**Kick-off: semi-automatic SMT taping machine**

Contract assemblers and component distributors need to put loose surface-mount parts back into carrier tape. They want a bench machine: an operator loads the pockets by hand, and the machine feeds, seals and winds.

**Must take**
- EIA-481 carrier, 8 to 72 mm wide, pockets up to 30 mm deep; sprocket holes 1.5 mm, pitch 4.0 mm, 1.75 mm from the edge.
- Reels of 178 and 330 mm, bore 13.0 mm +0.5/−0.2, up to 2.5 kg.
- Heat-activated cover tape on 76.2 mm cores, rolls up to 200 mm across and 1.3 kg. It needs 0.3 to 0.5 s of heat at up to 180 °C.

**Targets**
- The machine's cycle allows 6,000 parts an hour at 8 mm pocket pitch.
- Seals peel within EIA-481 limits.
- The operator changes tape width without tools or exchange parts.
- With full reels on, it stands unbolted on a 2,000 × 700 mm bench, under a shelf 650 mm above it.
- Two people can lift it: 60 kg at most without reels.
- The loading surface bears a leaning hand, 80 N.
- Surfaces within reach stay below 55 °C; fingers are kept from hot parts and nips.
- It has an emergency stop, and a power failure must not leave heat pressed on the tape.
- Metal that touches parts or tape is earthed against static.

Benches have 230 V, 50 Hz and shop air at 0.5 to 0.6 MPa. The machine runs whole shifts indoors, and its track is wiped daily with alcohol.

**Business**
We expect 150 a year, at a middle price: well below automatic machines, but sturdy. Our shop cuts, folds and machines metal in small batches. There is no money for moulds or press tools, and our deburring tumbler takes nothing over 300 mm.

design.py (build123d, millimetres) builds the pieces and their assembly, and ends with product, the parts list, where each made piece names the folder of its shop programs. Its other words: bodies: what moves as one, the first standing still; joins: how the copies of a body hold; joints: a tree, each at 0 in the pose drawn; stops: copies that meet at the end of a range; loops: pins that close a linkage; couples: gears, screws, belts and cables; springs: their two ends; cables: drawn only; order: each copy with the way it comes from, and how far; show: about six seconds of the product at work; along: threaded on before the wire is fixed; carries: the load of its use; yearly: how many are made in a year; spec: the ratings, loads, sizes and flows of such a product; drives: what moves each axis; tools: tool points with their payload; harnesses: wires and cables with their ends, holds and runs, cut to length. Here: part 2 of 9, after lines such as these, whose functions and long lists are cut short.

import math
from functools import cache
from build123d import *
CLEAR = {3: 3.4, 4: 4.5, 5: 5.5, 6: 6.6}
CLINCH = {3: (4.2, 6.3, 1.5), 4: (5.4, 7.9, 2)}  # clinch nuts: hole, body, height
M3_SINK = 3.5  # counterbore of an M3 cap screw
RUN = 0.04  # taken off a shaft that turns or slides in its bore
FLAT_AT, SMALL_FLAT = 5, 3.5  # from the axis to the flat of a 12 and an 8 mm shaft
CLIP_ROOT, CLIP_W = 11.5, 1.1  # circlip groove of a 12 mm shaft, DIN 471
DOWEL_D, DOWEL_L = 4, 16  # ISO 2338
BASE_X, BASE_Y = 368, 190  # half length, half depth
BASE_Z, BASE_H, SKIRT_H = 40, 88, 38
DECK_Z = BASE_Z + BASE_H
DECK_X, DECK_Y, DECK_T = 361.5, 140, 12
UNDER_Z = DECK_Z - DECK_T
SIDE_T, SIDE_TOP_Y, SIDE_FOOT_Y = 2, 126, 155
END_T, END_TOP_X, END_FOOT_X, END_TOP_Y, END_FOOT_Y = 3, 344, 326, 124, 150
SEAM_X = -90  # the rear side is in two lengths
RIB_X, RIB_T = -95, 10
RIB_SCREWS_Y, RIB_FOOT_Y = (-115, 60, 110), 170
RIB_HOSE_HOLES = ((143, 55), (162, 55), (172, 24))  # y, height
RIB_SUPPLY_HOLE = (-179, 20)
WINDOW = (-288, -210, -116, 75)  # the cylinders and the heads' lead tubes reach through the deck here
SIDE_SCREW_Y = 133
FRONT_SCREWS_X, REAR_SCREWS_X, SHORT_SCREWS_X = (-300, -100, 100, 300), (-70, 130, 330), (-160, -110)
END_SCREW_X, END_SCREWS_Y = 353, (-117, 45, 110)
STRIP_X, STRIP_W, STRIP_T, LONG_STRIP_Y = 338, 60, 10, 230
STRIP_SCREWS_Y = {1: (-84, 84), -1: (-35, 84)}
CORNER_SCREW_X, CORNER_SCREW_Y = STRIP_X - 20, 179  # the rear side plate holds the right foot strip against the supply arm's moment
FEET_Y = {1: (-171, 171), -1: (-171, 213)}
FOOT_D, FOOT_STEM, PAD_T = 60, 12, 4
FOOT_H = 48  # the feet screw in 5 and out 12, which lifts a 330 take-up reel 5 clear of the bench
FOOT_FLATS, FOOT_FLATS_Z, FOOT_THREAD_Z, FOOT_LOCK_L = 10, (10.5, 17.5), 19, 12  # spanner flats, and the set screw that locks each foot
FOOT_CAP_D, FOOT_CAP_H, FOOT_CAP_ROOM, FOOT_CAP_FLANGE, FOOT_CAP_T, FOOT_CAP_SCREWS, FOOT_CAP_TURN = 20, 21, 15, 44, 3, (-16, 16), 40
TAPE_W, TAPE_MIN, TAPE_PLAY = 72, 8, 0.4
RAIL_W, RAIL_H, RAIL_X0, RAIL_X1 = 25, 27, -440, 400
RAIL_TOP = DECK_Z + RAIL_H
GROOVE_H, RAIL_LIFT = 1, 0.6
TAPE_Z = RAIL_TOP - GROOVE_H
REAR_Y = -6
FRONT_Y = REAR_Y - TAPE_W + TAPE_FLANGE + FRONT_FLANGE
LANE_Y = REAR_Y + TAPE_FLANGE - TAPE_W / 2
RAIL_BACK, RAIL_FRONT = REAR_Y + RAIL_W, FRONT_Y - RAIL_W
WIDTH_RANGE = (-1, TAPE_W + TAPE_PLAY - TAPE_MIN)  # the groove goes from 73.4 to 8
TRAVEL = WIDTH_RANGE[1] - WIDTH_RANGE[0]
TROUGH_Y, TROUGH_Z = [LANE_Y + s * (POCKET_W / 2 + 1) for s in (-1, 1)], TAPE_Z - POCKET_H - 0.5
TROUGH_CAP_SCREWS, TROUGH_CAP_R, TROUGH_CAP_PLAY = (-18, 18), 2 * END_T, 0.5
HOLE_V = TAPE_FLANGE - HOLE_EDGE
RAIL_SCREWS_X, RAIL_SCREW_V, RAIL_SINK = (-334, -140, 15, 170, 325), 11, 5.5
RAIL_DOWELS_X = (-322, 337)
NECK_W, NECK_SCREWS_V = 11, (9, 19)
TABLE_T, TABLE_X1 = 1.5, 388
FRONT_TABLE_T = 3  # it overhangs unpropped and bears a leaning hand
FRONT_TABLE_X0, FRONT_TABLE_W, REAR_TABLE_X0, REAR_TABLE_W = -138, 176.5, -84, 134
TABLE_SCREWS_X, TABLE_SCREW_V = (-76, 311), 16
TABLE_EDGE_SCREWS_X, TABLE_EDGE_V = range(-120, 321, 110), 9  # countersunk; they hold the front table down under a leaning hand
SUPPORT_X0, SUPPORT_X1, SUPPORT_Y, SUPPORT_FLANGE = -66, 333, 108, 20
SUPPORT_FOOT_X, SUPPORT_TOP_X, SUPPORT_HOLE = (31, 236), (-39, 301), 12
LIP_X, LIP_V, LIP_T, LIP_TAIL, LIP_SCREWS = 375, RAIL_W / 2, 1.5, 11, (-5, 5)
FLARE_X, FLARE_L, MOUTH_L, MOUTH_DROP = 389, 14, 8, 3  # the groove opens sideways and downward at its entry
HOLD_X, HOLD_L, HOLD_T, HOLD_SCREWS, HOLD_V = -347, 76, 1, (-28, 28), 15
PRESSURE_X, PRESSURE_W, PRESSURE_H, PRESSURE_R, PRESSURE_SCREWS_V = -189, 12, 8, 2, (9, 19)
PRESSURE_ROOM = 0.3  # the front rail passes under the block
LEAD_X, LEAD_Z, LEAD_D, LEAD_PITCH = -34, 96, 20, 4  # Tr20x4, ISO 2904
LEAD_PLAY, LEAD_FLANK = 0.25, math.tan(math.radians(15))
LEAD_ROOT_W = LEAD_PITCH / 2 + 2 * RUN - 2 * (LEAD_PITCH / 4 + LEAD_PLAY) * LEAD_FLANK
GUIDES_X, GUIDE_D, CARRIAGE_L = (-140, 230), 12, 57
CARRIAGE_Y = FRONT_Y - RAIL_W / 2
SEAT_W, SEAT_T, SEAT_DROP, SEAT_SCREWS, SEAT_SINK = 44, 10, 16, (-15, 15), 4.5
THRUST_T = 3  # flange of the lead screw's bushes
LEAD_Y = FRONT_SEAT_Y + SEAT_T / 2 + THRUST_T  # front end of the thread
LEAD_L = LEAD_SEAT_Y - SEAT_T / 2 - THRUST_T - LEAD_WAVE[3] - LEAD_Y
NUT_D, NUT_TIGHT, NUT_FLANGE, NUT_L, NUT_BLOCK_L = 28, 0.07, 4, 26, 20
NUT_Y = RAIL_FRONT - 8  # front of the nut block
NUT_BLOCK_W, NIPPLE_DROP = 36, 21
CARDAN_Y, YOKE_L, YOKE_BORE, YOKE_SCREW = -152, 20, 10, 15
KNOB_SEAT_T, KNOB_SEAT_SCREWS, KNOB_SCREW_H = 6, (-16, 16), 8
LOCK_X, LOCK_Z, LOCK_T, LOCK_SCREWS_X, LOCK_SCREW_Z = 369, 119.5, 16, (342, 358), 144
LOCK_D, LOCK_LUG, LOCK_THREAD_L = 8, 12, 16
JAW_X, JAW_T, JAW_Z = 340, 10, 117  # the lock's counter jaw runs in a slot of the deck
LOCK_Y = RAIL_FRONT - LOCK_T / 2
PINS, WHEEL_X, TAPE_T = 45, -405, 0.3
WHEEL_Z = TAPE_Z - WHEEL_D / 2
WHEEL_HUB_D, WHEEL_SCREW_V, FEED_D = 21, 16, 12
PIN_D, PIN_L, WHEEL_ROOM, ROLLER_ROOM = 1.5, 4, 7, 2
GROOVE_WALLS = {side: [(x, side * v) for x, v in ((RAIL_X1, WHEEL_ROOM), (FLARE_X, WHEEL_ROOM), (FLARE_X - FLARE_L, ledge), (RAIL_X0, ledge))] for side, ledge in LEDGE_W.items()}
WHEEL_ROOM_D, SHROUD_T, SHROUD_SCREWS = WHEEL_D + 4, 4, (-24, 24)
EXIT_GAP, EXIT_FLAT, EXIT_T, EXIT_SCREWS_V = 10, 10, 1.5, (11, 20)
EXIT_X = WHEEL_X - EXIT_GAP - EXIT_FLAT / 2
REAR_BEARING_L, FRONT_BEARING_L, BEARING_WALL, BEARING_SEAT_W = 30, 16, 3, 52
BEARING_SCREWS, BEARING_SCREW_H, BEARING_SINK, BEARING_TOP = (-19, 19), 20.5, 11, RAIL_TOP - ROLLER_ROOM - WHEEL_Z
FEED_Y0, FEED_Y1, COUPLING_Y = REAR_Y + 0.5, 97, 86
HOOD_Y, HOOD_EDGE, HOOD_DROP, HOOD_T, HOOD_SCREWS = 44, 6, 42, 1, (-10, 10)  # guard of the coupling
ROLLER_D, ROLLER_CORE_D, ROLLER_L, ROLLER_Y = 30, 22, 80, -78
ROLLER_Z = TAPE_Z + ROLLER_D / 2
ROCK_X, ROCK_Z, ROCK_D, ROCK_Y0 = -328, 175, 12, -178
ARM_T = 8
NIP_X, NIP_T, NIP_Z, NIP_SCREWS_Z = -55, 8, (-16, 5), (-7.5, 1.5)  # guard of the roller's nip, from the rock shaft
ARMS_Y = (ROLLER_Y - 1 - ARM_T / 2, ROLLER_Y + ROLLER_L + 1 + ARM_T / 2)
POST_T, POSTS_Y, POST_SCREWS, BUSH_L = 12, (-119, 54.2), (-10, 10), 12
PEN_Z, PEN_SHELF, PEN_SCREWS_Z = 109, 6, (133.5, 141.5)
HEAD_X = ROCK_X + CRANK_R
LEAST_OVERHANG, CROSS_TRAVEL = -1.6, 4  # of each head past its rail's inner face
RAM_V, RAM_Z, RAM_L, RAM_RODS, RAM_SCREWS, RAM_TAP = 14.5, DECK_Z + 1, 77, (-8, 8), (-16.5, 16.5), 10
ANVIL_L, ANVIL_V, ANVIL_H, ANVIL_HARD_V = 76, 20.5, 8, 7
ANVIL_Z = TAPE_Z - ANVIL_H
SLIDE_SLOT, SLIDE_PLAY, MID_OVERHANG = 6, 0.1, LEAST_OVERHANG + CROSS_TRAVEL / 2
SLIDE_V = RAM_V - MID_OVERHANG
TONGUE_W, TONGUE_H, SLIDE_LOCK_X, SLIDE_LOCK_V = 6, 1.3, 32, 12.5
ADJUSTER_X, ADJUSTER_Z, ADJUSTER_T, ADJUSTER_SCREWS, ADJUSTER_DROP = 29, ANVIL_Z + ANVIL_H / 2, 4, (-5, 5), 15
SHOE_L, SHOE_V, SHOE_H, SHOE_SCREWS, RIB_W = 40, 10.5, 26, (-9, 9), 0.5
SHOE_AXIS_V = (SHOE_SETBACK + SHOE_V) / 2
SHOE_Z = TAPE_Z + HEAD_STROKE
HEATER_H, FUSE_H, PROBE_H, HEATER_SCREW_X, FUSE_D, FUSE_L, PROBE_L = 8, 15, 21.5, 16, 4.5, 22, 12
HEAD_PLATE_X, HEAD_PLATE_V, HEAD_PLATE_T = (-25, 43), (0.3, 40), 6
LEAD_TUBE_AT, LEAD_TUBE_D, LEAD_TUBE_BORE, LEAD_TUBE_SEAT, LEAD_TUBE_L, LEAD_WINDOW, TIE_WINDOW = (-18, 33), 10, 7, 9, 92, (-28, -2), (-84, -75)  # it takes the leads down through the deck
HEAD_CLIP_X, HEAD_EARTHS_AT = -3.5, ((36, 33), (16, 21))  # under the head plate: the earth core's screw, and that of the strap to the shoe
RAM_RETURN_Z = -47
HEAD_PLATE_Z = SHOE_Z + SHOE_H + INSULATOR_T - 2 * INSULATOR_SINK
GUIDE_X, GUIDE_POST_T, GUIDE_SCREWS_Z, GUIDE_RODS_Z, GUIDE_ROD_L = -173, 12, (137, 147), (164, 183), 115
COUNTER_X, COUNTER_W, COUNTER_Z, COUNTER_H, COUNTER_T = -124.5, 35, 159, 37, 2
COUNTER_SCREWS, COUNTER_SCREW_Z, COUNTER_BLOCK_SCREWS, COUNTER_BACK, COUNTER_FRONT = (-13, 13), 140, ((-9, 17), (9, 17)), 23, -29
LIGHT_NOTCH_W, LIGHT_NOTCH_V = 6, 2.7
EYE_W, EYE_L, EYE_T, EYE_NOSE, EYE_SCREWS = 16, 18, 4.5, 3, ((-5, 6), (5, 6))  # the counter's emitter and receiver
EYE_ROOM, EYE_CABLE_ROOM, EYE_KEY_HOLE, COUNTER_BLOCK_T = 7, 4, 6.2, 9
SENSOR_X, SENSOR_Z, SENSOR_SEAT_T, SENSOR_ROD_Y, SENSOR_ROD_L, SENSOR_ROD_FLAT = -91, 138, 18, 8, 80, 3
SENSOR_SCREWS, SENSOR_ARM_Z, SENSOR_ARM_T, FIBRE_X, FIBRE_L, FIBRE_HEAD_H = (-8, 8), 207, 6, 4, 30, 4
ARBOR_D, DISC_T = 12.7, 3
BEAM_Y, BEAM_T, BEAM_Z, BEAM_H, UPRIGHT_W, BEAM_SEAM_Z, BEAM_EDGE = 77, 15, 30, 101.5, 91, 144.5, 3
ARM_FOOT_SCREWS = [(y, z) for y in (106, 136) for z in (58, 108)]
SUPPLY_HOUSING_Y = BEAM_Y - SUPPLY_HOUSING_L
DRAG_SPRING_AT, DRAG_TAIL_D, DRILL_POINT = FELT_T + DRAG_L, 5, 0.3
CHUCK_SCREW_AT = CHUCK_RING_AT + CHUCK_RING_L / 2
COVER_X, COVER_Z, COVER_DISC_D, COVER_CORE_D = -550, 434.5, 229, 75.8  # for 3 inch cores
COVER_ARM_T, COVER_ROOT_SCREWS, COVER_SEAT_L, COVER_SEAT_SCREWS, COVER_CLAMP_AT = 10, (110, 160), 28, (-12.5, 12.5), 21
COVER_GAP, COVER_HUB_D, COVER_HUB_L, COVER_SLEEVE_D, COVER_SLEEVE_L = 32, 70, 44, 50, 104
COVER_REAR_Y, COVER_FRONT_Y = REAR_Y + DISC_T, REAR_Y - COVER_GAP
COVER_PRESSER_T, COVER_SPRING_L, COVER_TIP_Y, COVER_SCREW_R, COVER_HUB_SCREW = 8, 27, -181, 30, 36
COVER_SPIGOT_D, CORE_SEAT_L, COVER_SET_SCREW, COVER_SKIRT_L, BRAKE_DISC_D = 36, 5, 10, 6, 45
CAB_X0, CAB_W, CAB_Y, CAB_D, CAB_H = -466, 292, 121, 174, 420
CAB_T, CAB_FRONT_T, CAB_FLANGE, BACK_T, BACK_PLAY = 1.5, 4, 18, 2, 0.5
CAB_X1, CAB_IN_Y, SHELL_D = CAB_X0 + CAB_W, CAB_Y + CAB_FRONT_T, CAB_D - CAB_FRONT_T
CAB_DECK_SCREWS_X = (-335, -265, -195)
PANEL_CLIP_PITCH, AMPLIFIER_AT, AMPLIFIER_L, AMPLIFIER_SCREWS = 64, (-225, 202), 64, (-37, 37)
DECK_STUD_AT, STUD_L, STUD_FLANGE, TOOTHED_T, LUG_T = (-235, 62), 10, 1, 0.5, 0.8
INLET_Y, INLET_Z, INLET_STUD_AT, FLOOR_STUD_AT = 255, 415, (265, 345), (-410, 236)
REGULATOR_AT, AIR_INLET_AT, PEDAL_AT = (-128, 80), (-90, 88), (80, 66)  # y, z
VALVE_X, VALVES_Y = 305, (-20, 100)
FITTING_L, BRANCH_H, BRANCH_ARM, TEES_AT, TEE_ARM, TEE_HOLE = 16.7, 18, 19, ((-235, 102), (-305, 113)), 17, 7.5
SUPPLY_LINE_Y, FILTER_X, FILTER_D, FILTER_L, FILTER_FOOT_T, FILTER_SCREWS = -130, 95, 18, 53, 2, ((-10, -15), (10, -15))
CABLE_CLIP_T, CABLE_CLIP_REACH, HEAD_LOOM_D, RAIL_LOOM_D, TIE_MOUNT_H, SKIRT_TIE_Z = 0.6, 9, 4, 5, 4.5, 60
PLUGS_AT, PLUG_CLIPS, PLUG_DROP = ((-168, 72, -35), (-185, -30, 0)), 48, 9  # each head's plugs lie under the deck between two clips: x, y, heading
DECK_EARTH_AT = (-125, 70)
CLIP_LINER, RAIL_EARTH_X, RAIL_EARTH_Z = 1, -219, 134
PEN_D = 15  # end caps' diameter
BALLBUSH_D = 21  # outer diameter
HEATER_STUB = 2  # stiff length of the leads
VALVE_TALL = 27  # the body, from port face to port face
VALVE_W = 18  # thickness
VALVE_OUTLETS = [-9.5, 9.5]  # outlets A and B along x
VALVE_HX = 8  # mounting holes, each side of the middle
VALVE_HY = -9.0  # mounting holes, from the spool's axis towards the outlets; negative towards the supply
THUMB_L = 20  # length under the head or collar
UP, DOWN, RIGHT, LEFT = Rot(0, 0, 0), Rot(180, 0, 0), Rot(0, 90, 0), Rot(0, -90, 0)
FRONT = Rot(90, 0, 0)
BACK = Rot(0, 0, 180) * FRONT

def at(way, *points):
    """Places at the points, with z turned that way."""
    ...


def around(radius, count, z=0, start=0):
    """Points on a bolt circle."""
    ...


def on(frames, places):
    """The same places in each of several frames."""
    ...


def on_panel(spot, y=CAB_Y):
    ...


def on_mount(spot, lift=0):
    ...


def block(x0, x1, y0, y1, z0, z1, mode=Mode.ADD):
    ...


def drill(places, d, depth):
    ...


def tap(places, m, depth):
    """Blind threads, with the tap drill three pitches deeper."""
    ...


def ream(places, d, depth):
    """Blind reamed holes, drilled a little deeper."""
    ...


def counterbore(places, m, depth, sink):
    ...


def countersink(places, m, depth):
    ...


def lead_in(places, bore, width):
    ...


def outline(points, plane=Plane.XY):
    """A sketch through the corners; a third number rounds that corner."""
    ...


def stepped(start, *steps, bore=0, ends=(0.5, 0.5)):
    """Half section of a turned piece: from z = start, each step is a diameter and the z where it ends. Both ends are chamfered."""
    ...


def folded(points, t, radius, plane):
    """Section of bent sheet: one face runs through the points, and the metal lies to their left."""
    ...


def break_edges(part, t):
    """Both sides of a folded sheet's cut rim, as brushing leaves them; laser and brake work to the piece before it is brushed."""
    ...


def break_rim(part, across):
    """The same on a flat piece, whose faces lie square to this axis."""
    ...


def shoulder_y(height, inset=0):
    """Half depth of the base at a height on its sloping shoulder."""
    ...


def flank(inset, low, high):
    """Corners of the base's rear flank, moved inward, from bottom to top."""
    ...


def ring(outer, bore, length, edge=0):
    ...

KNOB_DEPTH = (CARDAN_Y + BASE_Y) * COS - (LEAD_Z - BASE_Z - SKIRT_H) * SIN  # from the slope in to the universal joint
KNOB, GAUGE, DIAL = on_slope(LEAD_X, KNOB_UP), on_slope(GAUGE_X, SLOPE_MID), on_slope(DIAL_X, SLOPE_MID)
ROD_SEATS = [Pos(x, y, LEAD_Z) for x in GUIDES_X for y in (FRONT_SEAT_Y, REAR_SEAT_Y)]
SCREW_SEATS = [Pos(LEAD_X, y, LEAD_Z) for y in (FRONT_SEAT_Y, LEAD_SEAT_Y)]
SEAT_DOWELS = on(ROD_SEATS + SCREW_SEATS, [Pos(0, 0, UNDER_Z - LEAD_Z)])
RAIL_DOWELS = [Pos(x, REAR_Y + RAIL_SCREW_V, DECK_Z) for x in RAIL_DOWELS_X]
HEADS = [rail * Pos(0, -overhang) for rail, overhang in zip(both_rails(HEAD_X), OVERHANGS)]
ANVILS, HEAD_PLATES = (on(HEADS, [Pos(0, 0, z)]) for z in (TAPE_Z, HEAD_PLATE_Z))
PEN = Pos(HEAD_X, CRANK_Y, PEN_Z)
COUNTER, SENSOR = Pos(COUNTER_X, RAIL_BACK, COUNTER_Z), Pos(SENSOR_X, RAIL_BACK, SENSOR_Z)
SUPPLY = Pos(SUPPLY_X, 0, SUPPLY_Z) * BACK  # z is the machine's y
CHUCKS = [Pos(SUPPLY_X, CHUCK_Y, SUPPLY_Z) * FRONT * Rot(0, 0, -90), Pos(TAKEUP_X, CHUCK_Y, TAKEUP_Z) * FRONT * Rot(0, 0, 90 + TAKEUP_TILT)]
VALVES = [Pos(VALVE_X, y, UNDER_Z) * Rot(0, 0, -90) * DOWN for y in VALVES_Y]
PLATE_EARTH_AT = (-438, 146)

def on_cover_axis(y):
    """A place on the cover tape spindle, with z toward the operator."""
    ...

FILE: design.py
COVER_HUB, CORE_SEAT = on_cover_axis(COVER_FRONT_Y - DISC_T), on_cover_axis(REAR_Y - CORE_SEAT_L)
COVER_ARM_SEATS = at(BACK, *[(COVER_X + x, CAB_IN_Y, COVER_Z) for x in COVER_ROOT_SCREWS])
CORE_RIBS = [Rot(0, 0, 30 + 120 * k) for k in range(3)]
# Where the hub's screws bear: the first serves rolls to 45 wide and can't reach the brake disc, the second serves the wider ones
COVER_HUB_SCREWS = [Rot(0, 0, turn) * Pos(0, 0.05 - COVER_SLEEVE_D / 2, z) * FRONT for turn, z in ((0, COVER_HUB_SCREW), (210, COVER_SET_SCREW))]
COUPLING, COUPLING_SCREWS = Pos(WHEEL_X, COUPLING_Y, WHEEL_Z) * BACK, at(LEFT, (-3, 8, 4), (-3, 8, 28))
WHEEL_BEARINGS = at(FRONT, *[(WHEEL_X, RAIL_FRONT - y, WHEEL_Z) for y in (0, FRONT_BEARING_L - 8)])
HOOD = Pos(WHEEL_X, HOOD_Y, WHEEL_Z + BEARING_TOP)
NIP = Pos(ROCK_X + NIP_X, sum(ARMS_Y) / 2, ROCK_Z)
NIP_TAPS = [Pos(0, s * (ARMS_Y[1] - ARMS_Y[0] - ARM_T) / 2, z) * outward for s, outward in ((-1, FRONT), (1, BACK)) for z in NIP_SCREWS_Z]
ROLLER = Pos(WHEEL_X, ROLLER_Y, ROLLER_Z) * BACK
ROLLER_BEARINGS = [ROLLER * Pos(0, 0, z) for z in (0, ROLLER_L - 5)]
SUPPLY_BEARINGS = [SUPPLY * Pos(0, 0, y) for y in (SUPPLY_HOUSING_Y, BEAM_Y - 8)]
RAMS = [Pos(place.position) for place in on(HEADS, [Pos(0, RAM_V, RAM_Z)])]
HEATERS = on(HEADS, at(RIGHT, (-SHOE_L / 2, SHOE_AXIS_V, SHOE_Z + HEATER_H)))
PROBES = on(HEADS, at(BACK, (0, SHOE_V, SHOE_Z + PROBE_H)))
FUSES = on(HEADS, at(RIGHT, (SHOE_L / 2 + HEATER_STUB - FUSE_L, SHOE_AXIS_V, SHOE_Z + FUSE_H)))
FIBRE = Pos(SENSOR_X + FIBRE_X, LANE_Y, SENSOR_ARM_Z)
THUMB_SCREWS = on(CHUCKS, at(RIGHT, (ARBOR_D / 2 + THUMB_L, 0, CHUCK_SCREW_AT)))
SPOOLS = on(VALVES, at(RIGHT, (0, 0, VALVE_W / 2)))
OUTLETS = on(VALVES, at(BACK, *[(x, VALVE_TALL / 2, VALVE_W / 2) for x in VALVE_OUTLETS]))
VALVE_INLETS = on(VALVES, at(FRONT, (0, -VALVE_TALL / 2, VALVE_W / 2)))
REGULATOR_PORTS = at(DOWN, (12, 0, -45)) + at(BACK, (-10, 20, -28), (10, 20, -28))  # inlet, outlet, gauge
SPEED_CONTROLLERS = [PEN * Pos(0, PEN_D / 2, z) * BACK * Rot(0, 0, turn) for z, turn in ((-5.5, 180), (-61.5, 135))]
RETURN_CONTROLLERS = [ram * Pos(-20, 0, RAM_RETURN_Z) * LEFT * Rot(0, 0, turn) for ram, turn in zip(RAMS, (90, -90))]
FLOW_ELBOWS = on(RAMS, [Pos(0, 0, -RAM_L) * Rot(0, 0, 65) * DOWN])
TEES = at(DOWN, *[(x, y, UNDER_Z) for x, y in TEES_AT])
TEE_MOUTHS = [Pos(0, 0, 5) * arm * Pos(0, 0, TEE_ARM) for arm in (RIGHT, LEFT, BACK)]
FILTER = Pos(FILTER_X, SUPPLY_LINE_Y, UNDER_Z) * DOWN
FILTER_MOUTHS = [Pos(0, 0, FILTER_D / 2 + 1) * arm * Pos(0, 0, FILTER_L / 2) for arm in (LEFT, RIGHT)]
EARTH_STUDS = [Pos(CAB_X0 + CAB_T + STUD_FLANGE, *INLET_STUD_AT) * RIGHT, Pos(*FLOOR_STUD_AT, BASE_Z + CAB_T + STUD_FLANGE), Pos(DECK_STUD_AT[0], CAB_IN_Y + STUD_FLANGE, DECK_STUD_AT[1]) * BACK]
INLET = Pos(CAB_X0, INLET_Y, INLET_Z) * LEFT * Rot(0, 0, -90)
EARTH_SCREWS = [on_mount(PLATE_EARTH_AT), Pos(*DECK_EARTH_AT, UNDER_Z) * DOWN]
SHOE_EARTHS = on(HEADS, at(UP, (HEATER_SCREW_X, SHOE_AXIS_V, SHOE_Z + SHOE_H)))
HEAD_EARTHS = on(HEAD_PLATES, at(DOWN, *HEAD_EARTHS_AT))
SHOE_SEATS = on(HEADS, at(UP, *[(x, SHOE_AXIS_V, HEAD_PLATE_Z + HEAD_PLATE_T) for x in SHOE_SCREWS]))
HOLE_EMITTER, HOLE_SENSOR = Pos(COUNTER_X, REAR_Y + HOLE_V, DECK_Z), COUNTER * Pos(0, HOLE_V - RAIL_W, COUNTER_BLOCK_T + EYE_T) * Rot(0, 180, 0)
EYE_EXIT, FIBRE_HEAD = Pos(0, EYE_L - EYE_NOSE, EYE_T / 2) * BACK, FIBRE * Pos(0, 0, SENSOR_ARM_T)
FIBRE_EXIT, AMPLIFIER = Pos(0, 8, FIBRE_HEAD_H / 2) * BACK, on_panel(AMPLIFIER_AT) * Rot(0, 0, -90)


def on_flanks(x, v, z):
    """Places outside the rear and the front rail, with z outward and x to the right."""
    return [Pos(x, REAR_Y + v, z) * BACK * Rot(0, 0, 180), Pos(x, FRONT_Y - v, z) * FRONT]


HEAD_CLIPS = on(HEAD_PLATES, [Pos(HEAD_CLIP_X, LEAD_TUBE_AT[1] - CABLE_CLIP_REACH) * DOWN * Rot(0, 0, -90)])
RAIL_EARTHS = on_flanks(RAIL_EARTH_X, RAIL_W, RAIL_EARTH_Z)
PLUG_LANES = [Pos(x, y, UNDER_Z) * Rot(0, 0, turn) for x, y, turn in PLUGS_AT]
LOOM_CLIPS = on(PLUG_LANES, [Pos(CABLE_CLIP_REACH, s * PLUG_CLIPS) * Rot(0, 180, 0) for s in (-1, 1)])
RAIL_SEATS = at(UP, *[(x, REAR_Y + RAIL_SCREW_V, RAIL_TOP - RAIL_SINK) for x in RAIL_SCREWS_X])
ACROSS = Rot(0, 0, 90)
# Tie mounts: what each is stuck on, and its place; the cable runs along x
TIES = {
    "supply left": ("Front side plate", Pos(-255, SIDE_T - BASE_Y, SKIRT_TIE_Z) * BACK),
    "supply middle": ("Front side plate", Pos(-140, SIDE_T - BASE_Y, SKIRT_TIE_Z) * BACK),
    "supply right": ("Front side plate", Pos(-25, SIDE_T - BASE_Y, SKIRT_TIE_Z) * BACK),
    "filtered air": ("Deck", Pos(170, SUPPLY_LINE_Y, UNDER_Z) * DOWN),
    "seal valve": ("Deck", Pos(257, 62, UNDER_Z) * DOWN * ACROSS),
    "seal right": ("Deck", Pos(170, 130, UNDER_Z) * DOWN),
    "seal left": ("Deck", Pos(30, 130, UNDER_Z) * DOWN),
    "roller right": ("Deck", Pos(170, 100, UNDER_Z) * DOWN),
    "roller left": ("Deck", Pos(30, 100, UNDER_Z) * DOWN),
    "valve front": ("Deck", Pos(257, -55, UNDER_Z) * DOWN * ACROSS),
    "valves": ("Deck", Pos(236, 62, UNDER_Z) * DOWN * ACROSS),
    "valves right": ("Rear side plate", Pos(210, BASE_Y - SIDE_T, SKIRT_TIE_Z) * FRONT),
    "valves middle": ("Rear side plate", Pos(100, BASE_Y - SIDE_T, SKIRT_TIE_Z) * FRONT),
    "valves left": ("Rear side plate", Pos(-10, BASE_Y - SIDE_T, SKIRT_TIE_Z) * FRONT),
    "valves entry": ("Short side plate", Pos(-132, BASE_Y - SIDE_T, SKIRT_TIE_Z) * FRONT),
    "dial front": ("Middle rib", Pos(RIB_X - RIB_T / 2, -90, 54) * LEFT * ACROSS),
    "dial middle": ("Middle rib", Pos(RIB_X - RIB_T / 2, 5, 54) * LEFT * ACROSS),
    "dial rear": ("Middle rib", Pos(RIB_X - RIB_T / 2, 100, 54) * LEFT * ACROSS),
    "dial entry": ("Short side plate", Pos(-140, 166, BASE_Z + SIDE_T)),
    "pedal left": ("Cabinet front", on_panel((-295, 52))),
    "pedal right": ("Cabinet front", on_panel((-190, 52))),
    "pedal floor": ("Cabinet shell", Pos(-222, 162, BASE_Z + CAB_T)),
    "hole sensor": ("Deck", Pos(-195, 84, DECK_Z)),
    "fibre": ("Deck", Pos(-128, 92, DECK_Z) * Rot(0, 0, -20)),
    "sensors": ("Cabinet front", Pos(-295, CAB_IN_Y, 140) * BACK * ACROSS),
    "rear head": ("Cabinet front", Pos(-270, CAB_IN_Y, 104) * BACK),
    "rear head entry": ("Cabinet front", Pos(-207, CAB_IN_Y, 104) * BACK),
    "front head": ("Cabinet front", Pos(-270, CAB_IN_Y, 82) * BACK),
    "rear probe": ("Cabinet front", Pos(-335, CAB_IN_Y, 230) * BACK * ACROSS),
    "front probe": ("Cabinet front", Pos(-360, CAB_IN_Y, 230) * BACK * ACROSS),
    "rear probe low": ("Cabinet front", Pos(-335, CAB_IN_Y, 160) * BACK * ACROSS),
    "front probe low": ("Cabinet front", Pos(-360, CAB_IN_Y, 160) * BACK * ACROSS),
    "winder left": ("Cabinet shell", Pos(-420, 168, BASE_Z + CAB_T)),
    "winder right": ("Cabinet shell", Pos(-300, 168, BASE_Z + CAB_T)),
}


# ---------------------------------------------------------------- Base

def make_deck():
    """Origin: middle of the top face."""
    with BuildPart() as part:
        notch = CAB_X1 + 0.5
        extrude(outline([(-DECK_X, -DECK_Y), (DECK_X, -DECK_Y), (DECK_X, DECK_Y), (notch + 4, DECK_Y), (notch + 4, CAB_Y, 3.5), (-DECK_X, CAB_Y)]), -DECK_T)
        for s in (-1, 1):  # rebates for the flanges of the side and end plates
            block(-DECK_X, DECK_X, s * (SIDE_TOP_Y - 0.5), s * DECK_Y, -SIDE_T, 0, Mode.SUBTRACT)
            block(s * (END_TOP_X - 0.5), s * DECK_X, -DECK_Y, DECK_Y, -END_T, 0, Mode.SUBTRACT)
        block(-DECK_X, DECK_X, *TROUGH_Y, TROUGH_Z - DECK_Z, 0, Mode.SUBTRACT)  # trough for deep pockets
        x0, x1, y0, y1 = WINDOW
        with BuildSketch():
            with Locations(((x0 + x1) / 2, (y0 + y1) / 2)):
                RectangleRounded(x1 - x0, y1 - y0, 6.5)
            with Locations(*[(x, CARRIAGE_Y + sum(WIDTH_RANGE) / 2) for x in (*GUIDES_X, LEAD_X)]):
                SlotCenterToCenter(TRAVEL + RAIL_W, NECK_W + 2, rotation=90)
            with Locations((JAW_X + RUN - (JAW_T + 1) / 2, LOCK_Y + sum(WIDTH_RANGE) / 2)):
                SlotCenterToCenter(TRAVEL + LOCK_T, JAW_T + 1, rotation=90)  # for the lock's jaw
            with Locations((RAIL_DOWELS_X[1], REAR_Y + RAIL_SCREW_V)):
                SlotCenterToCenter(3, DOWEL_D + RUN)  # for the rail's far dowel
        extrude(amount=-DECK_T, mode=Mode.SUBTRACT)
        seats = [(seat.position.X + x, seat.position.Y, 0) for seat in ROD_SEATS + SCREW_SEATS for x in SEAT_SCREWS]
        counterbore(at(UP, *seats, *[(RIB_X, y, 0) for y in RIB_SCREWS_Y]), 4, DECK_T, SEAT_SINK)
        drill(at(UP, *[(ROCK_X + x, y, 0) for y in POSTS_Y for x in POST_SCREWS]), CLEAR[4], DECK_T)
        drill(at(UP, *[(x, -SIDE_SCREW_Y, 0) for x in FRONT_SCREWS_X], *[(x, SIDE_SCREW_Y, 0) for x in REAR_SCREWS_X + SHORT_SCREWS_X]), 3, DECK_T)
        drill(at(UP, *[(x, REAR_Y + RAIL_SCREW_V, 0) for x in RAIL_SCREWS_X], *[(x, SUPPORT_Y - SUPPORT_HOLE, 0) for x in SUPPORT_FOOT_X]), 4, DECK_T)
        drill(at(UP, *[(s * END_SCREW_X, y, 0) for s in (-1, 1) for y in END_SCREWS_Y]), 4, DECK_T)
        drill(at(UP, *[(VALVE_X - VALVE_HY, y + s * VALVE_HX, 0) for y in VALVES_Y for s in (-1, 1)]), 3, DECK_T)
        drill(at(UP, *[(p.position.X, p.position.Y) for p in LOOM_CLIPS], *[(x + TEE_HOLE, y - TEE_HOLE) for x, y in TEES_AT]), 3, DECK_T)  # cable clips and tees
        drill(at(UP, *[(FILTER_X + x, SUPPLY_LINE_Y - y) for x, y in FILTER_SCREWS]), 3, DECK_T)  # air filter
        drill(at(UP, *[(END_SCREW_X, LANE_Y + y) for y in TROUGH_CAP_SCREWS]), 3, DECK_T)  # trough cap
        drill(at(UP, DECK_EARTH_AT), 4, DECK_T)  # earth point
        drill(at(UP, *[(COUNTER_X + x, REAR_Y + HOLE_V + y) for x, y in EYE_SCREWS]), 3, DECK_T)  # the counter's emitter
        drill(at(UP, *[(p.position.X, p.position.Y) for p in SEAT_DOWELS + RAIL_DOWELS[:1]]), DOWEL_D, DECK_T)  # dowels
        tap(at(BACK, *[(x, CAB_Y, -DECK_T / 2) for x in CAB_DECK_SCREWS_X]), 5, 13.5)
    return part.part


def end_plate(side, brushed):
    """Folded end of the base, right (1) or left (-1). Origin: middle of the lower outer edge."""
    inset, bend = SIDE_T + 0.2, 2 * END_T
    rear_top, rear_foot = (END_TOP_Y, END_FOOT_Y) if side > 0 else (CAB_Y - 0.5, CAB_Y - 0.5)
    top, foot = side * (END_TOP_X - BASE_X), side * (END_FOOT_X - BASE_X)
    ear = [(END_FOOT_Y, bend + 2), (END_FOOT_Y + END_T, bend + 2), (END_FOOT_Y + END_T, inset), *flank(inset, inset, BASE_H - inset),
           (END_TOP_Y + END_T, BASE_H - inset), (END_TOP_Y + END_T, BASE_H - bend - 2), (END_TOP_Y, BASE_H - bend - 2), (END_TOP_Y, bend + 2)]
    with BuildPart() as part:
        section = folded([(foot, 0), (0, 0), (0, BASE_H), (top, BASE_H)][::side], END_T, END_T, Plane.XZ.offset(-rear_foot))
        extrude(section, rear_foot + END_FOOT_Y)
        block(-50, 50, -BASE_Y, -END_TOP_Y, BASE_H - bend - 2, BASE_H, Mode.SUBTRACT)
        block(-50, 50, rear_top, BASE_Y, BASE_H - bend - 2, BASE_H, Mode.SUBTRACT)
        block(-50, 50, *TROUGH_Y, BASE_H - (DECK_T if side > 0 else bend + 0.5), BASE_H, Mode.SUBTRACT)  # notch for the deck's trough and its cap
        extrude(outline([(-y, *rest) for y, *rest in ear], Plane.YZ), -side * END_T)
        if side > 0:
            extrude(outline(ear, Plane.YZ), -END_T)
        if brushed:
            break_edges(part, END_T)
        if side > 0:
            drill(at(RIGHT, *[(0, y, z - BASE_Z) for y, z in ARM_FOOT_SCREWS]), CLEAR[6], END_T)
            drill(at(RIGHT, (0, REGULATOR_AT[0], REGULATOR_AT[1] - BASE_Z)), 30.5, END_T)
        else:
            drill(at(LEFT, (0, AIR_INLET_AT[0], AIR_INLET_AT[1] - BASE_Z)), 14.3, END_T)
            drill(at(LEFT, (0, PEDAL_AT[0], PEDAL_AT[1] - BASE_Z)), 16.2, END_T)  # pedal socket
        countersink(at(UP, *[(side * (END_SCREW_X - BASE_X), y, BASE_H) for y in END_SCREWS_Y]), 4, END_T)
        drill(at(UP, *[(side * (STRIP_X - BASE_X), y, END_T) for y in STRIP_SCREWS_Y[side]]), CLEAR[5], END_T)
    return part.part


def make_right_end_plate(brushed=True):
    return end_plate(1, brushed)


def make_left_end_plate(brushed=True):
    return end_plate(-1, brushed)


def make_trough_cap():
    """Carries the end plate's edge across the trough, and the lock screw's thrust into the deck; it comes off for wide tapes with pockets over 25 mm deep.
    Origin: top face, between the two screws."""
    back, nose, step = (x - END_SCREW_X for x in (END_TOP_X, BASE_X, DECK_X + SLIDE_PLAY))
    seat, lip = TROUGH_Z - DECK_Z, TROUGH_CAP_PLAY - DECK_T
    with BuildPart() as part:
        section = outline([(back, 0), (back, seat), (step, seat), (step, lip), (nose, lip), (nose, 0, TROUGH_CAP_R)], Plane.XZ)
        extrude(section, TROUGH_Y[1] - LANE_Y - TROUGH_CAP_PLAY, both=True)
        countersink(at(UP, *[(0, y) for y in TROUGH_CAP_SCREWS]), 3, -seat)
    return part.part


def side_plate(side, x0, x1, screws_x, brushed):
    """Folded flank of the base, rear (1) or front (-1). Origin: middle of the base's underside."""
    corners = [(SIDE_FOOT_Y, 0), (BASE_Y, 0), (BASE_Y, SKIRT_H), (shoulder_y(BASE_H), BASE_H), (SIDE_TOP_Y, BASE_H)]
    with BuildPart() as part:
        extrude(folded([(side * y, z) for y, z in corners][::side], SIDE_T, SIDE_T, Plane.YZ.offset(x0)), x1 - x0)
        if brushed:
            break_edges(part, SIDE_T)
        countersink(at(UP, *[(x, side * SIDE_SCREW_Y, BASE_H) for x in screws_x]), 3, SIDE_T)
        if x0 < RIB_X < x1:
            countersink(at(DOWN, (RIB_X, side * RIB_FOOT_Y, 0)), 3, SIDE_T)
        for end in (-1, 1):
            if x0 < end * STRIP_X < x1:
                drill(at(DOWN, (end * STRIP_X, FEET_Y[end][side > 0], 0)), FOOT_STEM + 2, SIDE_T)
        if side > 0 and x0 < CORNER_SCREW_X < x1:
            drill(at(DOWN, (CORNER_SCREW_X, CORNER_SCREW_Y, 0)), CLEAR[5], SIDE_T)
        if side < 0:
            knob, gauge, dial = on([Pos(0, 0, -BASE_Z)], [KNOB, GAUGE, DIAL])
            drill([knob], 16.5, SIDE_T)
            drill([knob * Pos(x, 0, 0) for x in KNOB_SEAT_SCREWS], CLEAR[3], SIDE_T)
            drill([gauge], 40.5, SIDE_T)
            drill([dial], 8.2, SIDE_T)
    return part.part


def make_front_side_plate(brushed=True):
    return side_plate(-1, -BASE_X, BASE_X, FRONT_SCREWS_X, brushed)


def make_rear_side_plate(brushed=True):
    return side_plate(1, SEAM_X + 0.3, BASE_X, REAR_SCREWS_X, brushed)


def make_short_side_plate(brushed=True):
    return side_plate(1, CAB_X1 + 0.5, SEAM_X, SHORT_SCREWS_X, brushed)


def make_middle_rib():
    """Origin: middle of the rib, level with the base's underside."""
    top = BASE_H - DECK_T
    rear = flank(SIDE_T + 0.5, SIDE_T, top)
    with BuildPart() as part:
        extrude(outline(rear + [(-y, *rest) for y, *rest in rear[::-1]], Plane.YZ), RIB_T / 2, both=True)
        drill(at(RIGHT, *[(RIB_T / 2, y, z) for y, z in RIB_HOSE_HOLES]), 9, RIB_T)
        drill(at(RIGHT, (RIB_T / 2, *RIB_SUPPLY_HOLE)), 10, RIB_T)
        tap(at(UP, *[(0, y, top) for y in RIB_SCREWS_Y]), 4, 10)
        tap(at(DOWN, *[(0, s * RIB_FOOT_Y, SIDE_T) for s in (-1, 1)]), 3, 7)
    return part.part

def foot_strip(side, rear):
    """Origin: on the top face, under the middle of the base's end."""
    with BuildPart() as part:
        block(-STRIP_W / 2, STRIP_W / 2, -BASE_Y, rear, -STRIP_T, 0)
        fillet(part.edges().filter_by(Axis.Z), 1)
        drill(at(UP, *[(0, y, 0) for y in FEET_Y[side]]), FOOT_STEM, STRIP_T)
        drill(at(UP, *[(0, y, 0) for y in STRIP_SCREWS_Y[side]]), 5, STRIP_T)
        locks = at(LEFT, *[(-STRIP_W / 2, y, -STRIP_T / 2) for y in FEET_Y[side]])
        drill(locks, 5, STRIP_W / 2)
        drill(locks, CLEAR[5], (STRIP_W - FOOT_STEM) / 2 - FOOT_LOCK_L)
        if side > 0:
            drill(at(UP, (CORNER_SCREW_X - STRIP_X, CORNER_SCREW_Y, 0)), 5, STRIP_T)
        else:
            drill([Pos(0, FEET_Y[side][1]) * Rot(0, 0, FOOT_CAP_TURN) * Pos(x, 0) for x in FOOT_CAP_SCREWS], 5, STRIP_T)  # for the cabinet's floor
    return part.part


def make_right_foot_strip():
    return foot_strip(1, BASE_Y)


def make_left_foot_strip():
    return foot_strip(-1, LONG_STRIP_Y)


def make_foot():
    r = FOOT_STEM / 2
    with BuildPart() as part:
        revolve(outline([(0, 0), (FOOT_D / 2 - 0.3, 0), (FOOT_D / 2, 0.3), (FOOT_D / 2, 1.5), (13, 9.5), (r, 9.5), (r, FOOT_H - 1), (r - 1, FOOT_H), (0, FOOT_H)], Plane.XZ), Axis.Z)
        for s in (-1, 1):  # spanner flats
            block(s * FOOT_FLATS / 2, s * r, -r, r, *FOOT_FLATS_Z, Mode.SUBTRACT)
    return part.part


def make_foot_cap():
    """Clamps the cabinet's floor on the foot strip, and shuts the foot's stem out of the cabinet."""
    with BuildPart() as part:
        revolve(stepped(0, (FOOT_CAP_FLANGE, FOOT_CAP_T), (FOOT_CAP_D, FOOT_CAP_H), ends=(0.5, 4)), Axis.Z)
        bore = FOOT_STEM + 2
        revolve(outline([(0, 0), (bore / 2, 0), (bore / 2, FOOT_CAP_ROOM), (0, FOOT_CAP_ROOM + DRILL_POINT * bore)], Plane.XZ), Axis.Z, mode=Mode.SUBTRACT)
        drill(at(DOWN, *[(x, 0) for x in FOOT_CAP_SCREWS]), CLEAR[5], FOOT_CAP_T)
    return part.part


def make_foot_pad():
    return ring(54, 34, PAD_T)


# ---------------------------------------------------------------- Width setting

def seat(bore, set_screw):
    """Hangs under the deck. Origin: middle of the bore."""
    top = UNDER_Z - LEAD_Z
    with BuildPart() as part:
        extrude(outline([(-SEAT_W / 2, -SEAT_DROP, 2), (SEAT_W / 2, -SEAT_DROP, 2), (SEAT_W / 2, top), (-SEAT_W / 2, top)], Plane.XZ), SEAT_T / 2, both=True)
        drill(at(BACK, (0, SEAT_T / 2, 0)), bore, SEAT_T)
        tap(at(UP, *[(x, 0, top) for x in SEAT_SCREWS]), 4, 10)
        ream([Pos(0, 0, top)], DOWEL_D, DOWEL_L / 2)
        if set_screw:
            drill(at(DOWN, (0, 0, -SEAT_DROP)), 4, SEAT_DROP)
    return part.part


def make_rod_seat():
    return seat(GUIDE_D, True)


def make_screw_seat():
    return seat(16, False)


def carrier(bore, width, drop, y0, y1, nipple=False):
    """A block with a neck that reaches through the deck to the front rail. Origin: on the bore's axis, under the middle of the rail."""
    top = DECK_Z + RAIL_LIFT - LEAD_Z
    with BuildPart() as part:
        block(-width / 2, width / 2, y0, y1, -drop, width / 2)
        block(-NECK_W / 2, NECK_W / 2, -RAIL_W / 2, RAIL_W / 2, bore / 2 + 1, top)
        drill(at(BACK, (0, y1, 0)), bore, y1 - y0)
        lead_in(at(FRONT, (0, y0, 0)), bore, 0.5)
        tap(at(UP, *[(0, RAIL_W / 2 - v, top) for v in NECK_SCREWS_V]), 4, 10)
        if nipple:
            drill(at(DOWN, (0, (y0 + y1) / 2, -drop)), 6, drop)
    return part.part


def make_carriage():
    """The ball bush is set in it with retaining compound."""
    return carrier(BALLBUSH_D + RUN, 32, 16, -CARRIAGE_L / 2, CARRIAGE_L / 2)


def make_nut_block():
    return carrier(NUT_D, NUT_BLOCK_W, NIPPLE_DROP, NUT_Y - CARRIAGE_Y, NUT_Y + NUT_BLOCK_L - CARRIAGE_Y, True)


def lead_groove(root, mouth, z0, z1):
    """Cuts the trapezoidal groove of the lead screw or its nut, from the radius of its root to past the crest."""
    pitch_r = (LEAD_D - LEAD_PITCH / 2) / 2
    narrow, wide = LEAD_ROOT_W / 2, LEAD_ROOT_W / 2 + abs(mouth - root) * LEAD_FLANK
    section = outline([(root, -narrow), (mouth, -wide), (mouth, wide), (root, narrow)], Plane.XZ)
    turn = sweep(section, Edge.make_helix(LEAD_PITCH, LEAD_PITCH, pitch_r), is_frenet=True, mode=Mode.PRIVATE)
    for k in range(-1, math.ceil((z1 - z0) / LEAD_PITCH) + 1):
        add(Pos(0, 0, z0 + k * LEAD_PITCH) * turn, clean=False, mode=Mode.SUBTRACT)


def make_lead_nut():
    """Origin: the back of the flange, z toward the rear."""
    bore = LEAD_D - LEAD_PITCH
    with BuildPart() as part:
        revolve(stepped(-NUT_FLANGE, (34, 0), (NUT_D + NUT_TIGHT, NUT_L), bore=bore), Axis.Z)
        lead_in([Pos(0, 0, NUT_L), Pos(0, 0, -NUT_FLANGE) * DOWN], bore, 2.5)
        drill(at(FRONT, (0, -NUT_D, NUT_BLOCK_L / 2)), 3, NUT_D)  # grease way
        lead_groove(LEAD_D / 2 + LEAD_PLAY, bore / 2 - 0.3, LEAD_Y - NUT_Y + LEAD_PITCH / 2, NUT_L)
    return part.part


def make_lead_screw():
    """Origin: front end of the thread, z toward the rear."""
    tip, journal = CARDAN_Y + YOKE_L - YOKE_BORE + 0.5 - LEAD_Y, SEAT_T + THRUST_T
    with BuildPart() as part:
        revolve(stepped(tip, (8, -journal - 1), (10 - RUN, 0), (LEAD_D, LEAD_L), (10 - RUN, LEAD_L + journal)), Axis.Z)
        chamfer(part.edges().filter_by(GeomType.CIRCLE).group_by(SortBy.RADIUS)[-1], 2.5)
        block(-4, 4, -5, -SMALL_FLAT, tip, tip + 9, Mode.SUBTRACT)  # flat for the joint's set screw
        lead_groove((LEAD_D - LEAD_PITCH) / 2 - LEAD_PLAY, LEAD_D / 2 + 0.3, 0, LEAD_L)
    return part.part


def make_knob_seat():
    """Origin: the face that lies on the slope."""
    with BuildPart() as part:
        revolve(stepped(-3.5, (16, 0), (44, KNOB_SEAT_T), bore=8, ends=(0.5, 1)), Axis.Z)
        drill(at(DOWN, *[(x, 0, 0) for x in KNOB_SEAT_SCREWS]), 3, KNOB_SEAT_T)
    return part.part


def make_knob_shaft():
    tip = YOKE_L - YOKE_BORE + 0.5 - KNOB_DEPTH
    with BuildPart() as part:
        revolve(stepped(tip, (8 - RUN, 22)), Axis.Z)
        block(SMALL_FLAT, 5, -4, 4, tip, tip + 9, Mode.SUBTRACT)
        block(SMALL_FLAT, 5, -4, 4, 9, 22, Mode.SUBTRACT)
    return part.part


def make_width_knob():
    with BuildPart() as part:
        revolve(stepped(0, (26, 15), (33, 23), ends=(0.5, 1.5)), Axis.Z)
        drill(at(UP, *around(18.5, 12, 23, 15)), 6, 8)  # flutes
        ream([DOWN], 8, 16)
        drill(at(RIGHT, (13, 0, KNOB_SCREW_H)), 4, 13)
    return part.part


def make_lock_block():
    """A clamp: screw and jaw squeeze the end of the base between them, so that no thrust reaches the rail's guides.
    Origin: where the lock screw leaves the block toward the end plate."""
    top, jaw, toe = TAPE_Z - 0.5 - LOCK_Z, JAW_X - LOCK_X, JAW_Z - LOCK_Z
    with BuildPart() as part:
        extrude(outline([(0, -LOCK_D, 2), (LOCK_LUG, -LOCK_D, 2), (LOCK_LUG, top), (jaw - JAW_T, top), (jaw - JAW_T, toe, 2), (jaw, toe), (jaw, top - 20, 3.5), (0, top - 20, 3.5)], Plane.XZ), LOCK_T / 2, both=True)
        drill([LEFT], LOCK_D, LOCK_LUG)
        counterbore(at(FRONT, *[(x - LOCK_X, -LOCK_T / 2, LOCK_SCREW_Z - LOCK_Z) for x in LOCK_SCREWS_X]), 4, LOCK_T, 4)
    return part.part


def make_lock_screw():
    """Origin: the tip."""
    with BuildPart() as part:
        revolve(stepped(0, (LOCK_D, 72), (26, 82), ends=(1.5, 1)), Axis.Z)
        drill(at(UP, *around(15, 10, 82)), 6, 10)  # flutes
    return part.part


# ---------------------------------------------------------------- Track

def rail(side):
    """Rear (1) or front (-1) rail. Origin: in the inner face, level with the groove's roof, at the middle of the base."""
    bottom = -RAIL_H if side > 0 else RAIL_LIFT - RAIL_H
    outward, inward = (BACK, FRONT)[::side]
    wheel, adjuster, cross_way = (WHEEL_X, 0, WHEEL_Z - RAIL_TOP), HEAD_X + side * ADJUSTER_X, ANVIL_Z - RAIL_TOP
    mouth = RAIL_X1 - MOUTH_L

    def top(xs, v, x0=0, z=0):
        return at(UP, *[(x0 + x, side * v, z) for x in xs])

    def flank_at(xs, zs, x0=0):
        return at(outward, *[(x0 + x, side * RAIL_W, z - RAIL_TOP) for x in xs for z in zs])

    with BuildPart() as part:
        block(RAIL_X0, RAIL_X1, 0, side * RAIL_W, bottom, 0)
        extrude(outline([(RAIL_X0, 0), (RAIL_X1, 0), *GROOVE_WALLS[side]]), -GROOVE_H, mode=Mode.SUBTRACT)  # ledge for the tape's flange
        extrude(outline([(mouth, 0), (mouth, -GROOVE_H), (RAIL_X1, -GROOVE_H - MOUTH_DROP), (RAIL_X1, 0)], Plane.XZ), -side * WHEEL_ROOM, mode=Mode.SUBTRACT)  # ramp up to the ledge
        block(WHEEL_X - EXIT_GAP if side > 0 else RAIL_X0, WHEEL_X + 17, 0, side * RAIL_W, -ROLLER_ROOM, 0, Mode.SUBTRACT)  # room for the roller
        block(RAIL_X0, WHEEL_X + 17, 0, side * WHEEL_ROOM, bottom, 0, Mode.SUBTRACT)  # room for the wheel
        drill(at(inward, wheel), WHEEL_ROOM_D, WHEEL_ROOM)
        drill(at(inward, wheel), WHEEL_HUB_D + 3, RAIL_W)
        block(HEAD_X - 21, HEAD_X + 21, 0, side * RAIL_W, bottom, RAM_Z + SLIDE_PLAY - RAIL_TOP, Mode.SUBTRACT)  # the cylinder slides under here
        block(HEAD_X - ANVIL_L / 2, HEAD_X + ANVIL_L / 2, 0, side * RAIL_W, cross_way, 0, Mode.SUBTRACT)  # cross way of the anvil
        block(adjuster - (TONGUE_W - RUN) / 2, adjuster + (TONGUE_W - RUN) / 2, 0, side * (RAIL_W - 2), cross_way, cross_way + TONGUE_H)  # guides the anvil right under its screw
        with BuildSketch():
            with Locations(*top(RAM_SCREWS, SLIDE_V, HEAD_X, 0)):
                SlotOverall(CROSS_TRAVEL + SLIDE_SLOT - SLIDE_PLAY, SLIDE_SLOT, rotation=90)  # their ends stop the sleeves
            with Locations(*top(RAM_RODS, SLIDE_V, HEAD_X, 0)):
                SlotCenterToCenter(CROSS_TRAVEL, CLEAR[6], rotation=90)
        extrude(amount=-RAIL_H, mode=Mode.SUBTRACT)
        tap(top([-side * SLIDE_LOCK_X], SLIDE_LOCK_V, HEAD_X, cross_way), 4, 9.5)
        tap(flank_at(ADJUSTER_SCREWS, [ADJUSTER_Z - ADJUSTER_DROP], adjuster), 3, 7)
        tap(top(TABLE_SCREWS_X, TABLE_SCREW_V), 4, 9.5)
        tap(top(LIP_SCREWS, LIP_V, LIP_X) + top(HOLD_SCREWS, HOLD_V, HOLD_X), 3, 8)
        tap(flank_at(BEARING_SCREWS, [WHEEL_Z + BEARING_SCREW_H], WHEEL_X), 4, 9.5)
        tap(flank_at([RAIL_EARTH_X], [RAIL_EARTH_Z]), 3, 7)  # earth point
        if side > 0:
            counterbore(top(RAIL_SCREWS_X, RAIL_SCREW_V), 4, RAIL_H, RAIL_SINK)
            block(COUNTER_X - LIGHT_NOTCH_W / 2, COUNTER_X + LIGHT_NOTCH_W / 2, 0, LIGHT_NOTCH_V, bottom, 0, Mode.SUBTRACT)  # the counter's light rises through the sprocket holes
            pocket = [(COUNTER_X + s * (EYE_W / 2 + 1), *rest) for s, *rest in ((-1, 0), (1, 0), (1, EYE_L + 1, 3), (-1, EYE_L + 1, 3))]
            extrude(outline(pocket, Plane.XY.offset(bottom)), EYE_ROOM, mode=Mode.SUBTRACT)  # room for the emitter
            block(COUNTER_X - LIGHT_NOTCH_W / 2, COUNTER_X + LIGHT_NOTCH_W / 2, 0, RAIL_W, bottom, bottom + EYE_CABLE_ROOM, Mode.SUBTRACT)  # and for its cable
            drill(at(UP, *[(COUNTER_X + x, HOLE_V + v) for x, v in EYE_SCREWS]), EYE_KEY_HOLE, RAIL_H)  # its screws come out here, and it slides out into the open track
            tap([p for v in PRESSURE_SCREWS_V for p in top([PRESSURE_X], v)], 3, 6.5)
            tap([p for v in EXIT_SCREWS_V for p in top([EXIT_X], v)], 3, 5.5)
            tap(at(DOWN, *[(WHEEL_X + x, WHEEL_SCREW_V, bottom) for x in SHROUD_SCREWS]), 3, 7)
            ream(at(DOWN, *[(x, RAIL_SCREW_V, bottom) for x in RAIL_DOWELS_X]), DOWEL_D, DOWEL_L / 2)
            tap(flank_at([HEAD_X], PEN_SCREWS_Z) + flank_at([GUIDE_X], GUIDE_SCREWS_Z), 4, 9.5)
            tap(flank_at(COUNTER_SCREWS, [COUNTER_SCREW_Z], COUNTER_X) + flank_at(SENSOR_SCREWS, [SENSOR_Z + 5], SENSOR_X), 3, 7)
        else:
            counterbore([p for v in NECK_SCREWS_V for p in top((*GUIDES_X, LEAD_X), v)], 4, RAIL_H, RAIL_SINK)
            block(PRESSURE_X - PRESSURE_W, PRESSURE_X + PRESSURE_W, 0, -RAIL_W, -PRESSURE_ROOM, 0, Mode.SUBTRACT)
            tap(top(TABLE_EDGE_SCREWS_X, TABLE_EDGE_V), 4, 11)
            tap(flank_at(LOCK_SCREWS_X, [LOCK_SCREW_Z]), 4, 9.5)
    return part.part


def make_rear_rail():
    return rail(1)


def make_front_rail():
    return rail(-1)


def table(side, x0, width, t, brushed):
    """Its inner edge roofs the tape's groove, flush with the entry lip that lies in its corner. Origin: as its rail's."""
    lip_x, lip_v = LIP_X - LIP_TAIL - 0.3, RAIL_W + 0.5
    corners = [(x0, 0, 3), (lip_x, 0, 3), (lip_x, lip_v), (TABLE_X1, lip_v, 3), (TABLE_X1, width, 3), (x0, width, 3)]
    with BuildPart() as part:
        extrude(outline([(x, side * v, *rest) for x, v, *rest in corners]), t)
        if brushed:
            break_rim(part, Axis.Z)
        drill(at(DOWN, *[(x, side * TABLE_SCREW_V, 0) for x in TABLE_SCREWS_X]), CLEAR[4], t)
        if side > 0:
            drill(at(DOWN, *[(x, SUPPORT_Y + SUPPORT_HOLE - REAR_Y, 0) for x in SUPPORT_TOP_X]), CLEAR[4], t)
        else:
            countersink(at(UP, *[(x, -TABLE_EDGE_V, t) for x in TABLE_EDGE_SCREWS_X]), 4, t)
    return part.part


def make_front_table(brushed=True):
    return table(-1, FRONT_TABLE_X0, FRONT_TABLE_W, FRONT_TABLE_T, brushed)


def make_rear_table(brushed=True):
    return table(1, REAR_TABLE_X0, REAR_TABLE_W, TABLE_T, brushed)


def make_table_support(brushed=True):
    """Origin: on the deck, under the back of the web."""
    high = RAIL_H - TABLE_T
    with BuildPart() as part:
        extrude(folded([(-SUPPORT_FLANGE, 0), (0, 0), (0, high), (SUPPORT_FLANGE, high)], TABLE_T, TABLE_T, Plane.YZ.offset(SUPPORT_X0)), SUPPORT_X1 - SUPPORT_X0)
        if brushed:
            break_edges(part, TABLE_T)
        drill(at(DOWN, *[(x, -SUPPORT_HOLE, 0) for x in SUPPORT_FOOT_X]), CLEAR[4], TABLE_T)
        drill(at(DOWN, *[(x, SUPPORT_HOLE, high) for x in SUPPORT_TOP_X]), CLINCH[4][0], TABLE_T)  # for clinch nuts
    return part.part


def make_entry_lip():
    """Its underside runs on as the groove's roof. Origin: there, between the two screws."""
    with BuildPart() as part:
        extrude(folded([(-LIP_TAIL, 0), (22, 0), (35, 7)], LIP_T, 10, Plane.XZ), LIP_V, both=True)
        drill(at(DOWN, *[(x, 0, 0) for x in LIP_SCREWS]), CLEAR[3], LIP_T)
    return part.part


def make_hold_down_strip():
    x = HOLD_L / 2
    with BuildPart() as part:
        extrude(outline([(-x, 4), (6 - x, 0), (x - 6, 0), (x, 4), (x, 22, 2), (-x, 22, 2)]), HOLD_T)
        drill(at(DOWN, *[(x, HOLD_V, 0) for x in HOLD_SCREWS]), CLEAR[3], HOLD_T)
    return part.part


def make_pressure_block():
    """Lays the cover tape on the carrier, clear of the raised shoes. Origin: top edge of the rear rail's inner face."""
    with BuildPart() as part:
        block(-PRESSURE_W / 2, PRESSURE_W / 2, -TAPE_W, RAIL_W - 1, 0, PRESSURE_H)
        fillet(part.edges().filter_by(Axis.Y).group_by(Axis.Z)[0], PRESSURE_R)
        counterbore(at(UP, *[(0, v, PRESSURE_H) for v in PRESSURE_SCREWS_V]), 3, PRESSURE_H, M3_SINK)
    return part.part


# ---------------------------------------------------------------- Feed

def make_feed_shaft():
    """z is the machine's y."""
    clip = RAIL_BACK + REAR_BEARING_L
    with BuildPart() as part:
        revolve(stepped(FEED_Y0, (FEED_D - RUN, RAIL_BACK - 1), (FEED_D, clip), (CLIP_ROOT, clip + CLIP_W), (FEED_D, COUPLING_Y - 2), (8, FEED_Y1)), Axis.Z)
        block(-6, 6, -7, -FLAT_AT, FEED_Y0, RAIL_BACK - 3, Mode.SUBTRACT)
    return part.part
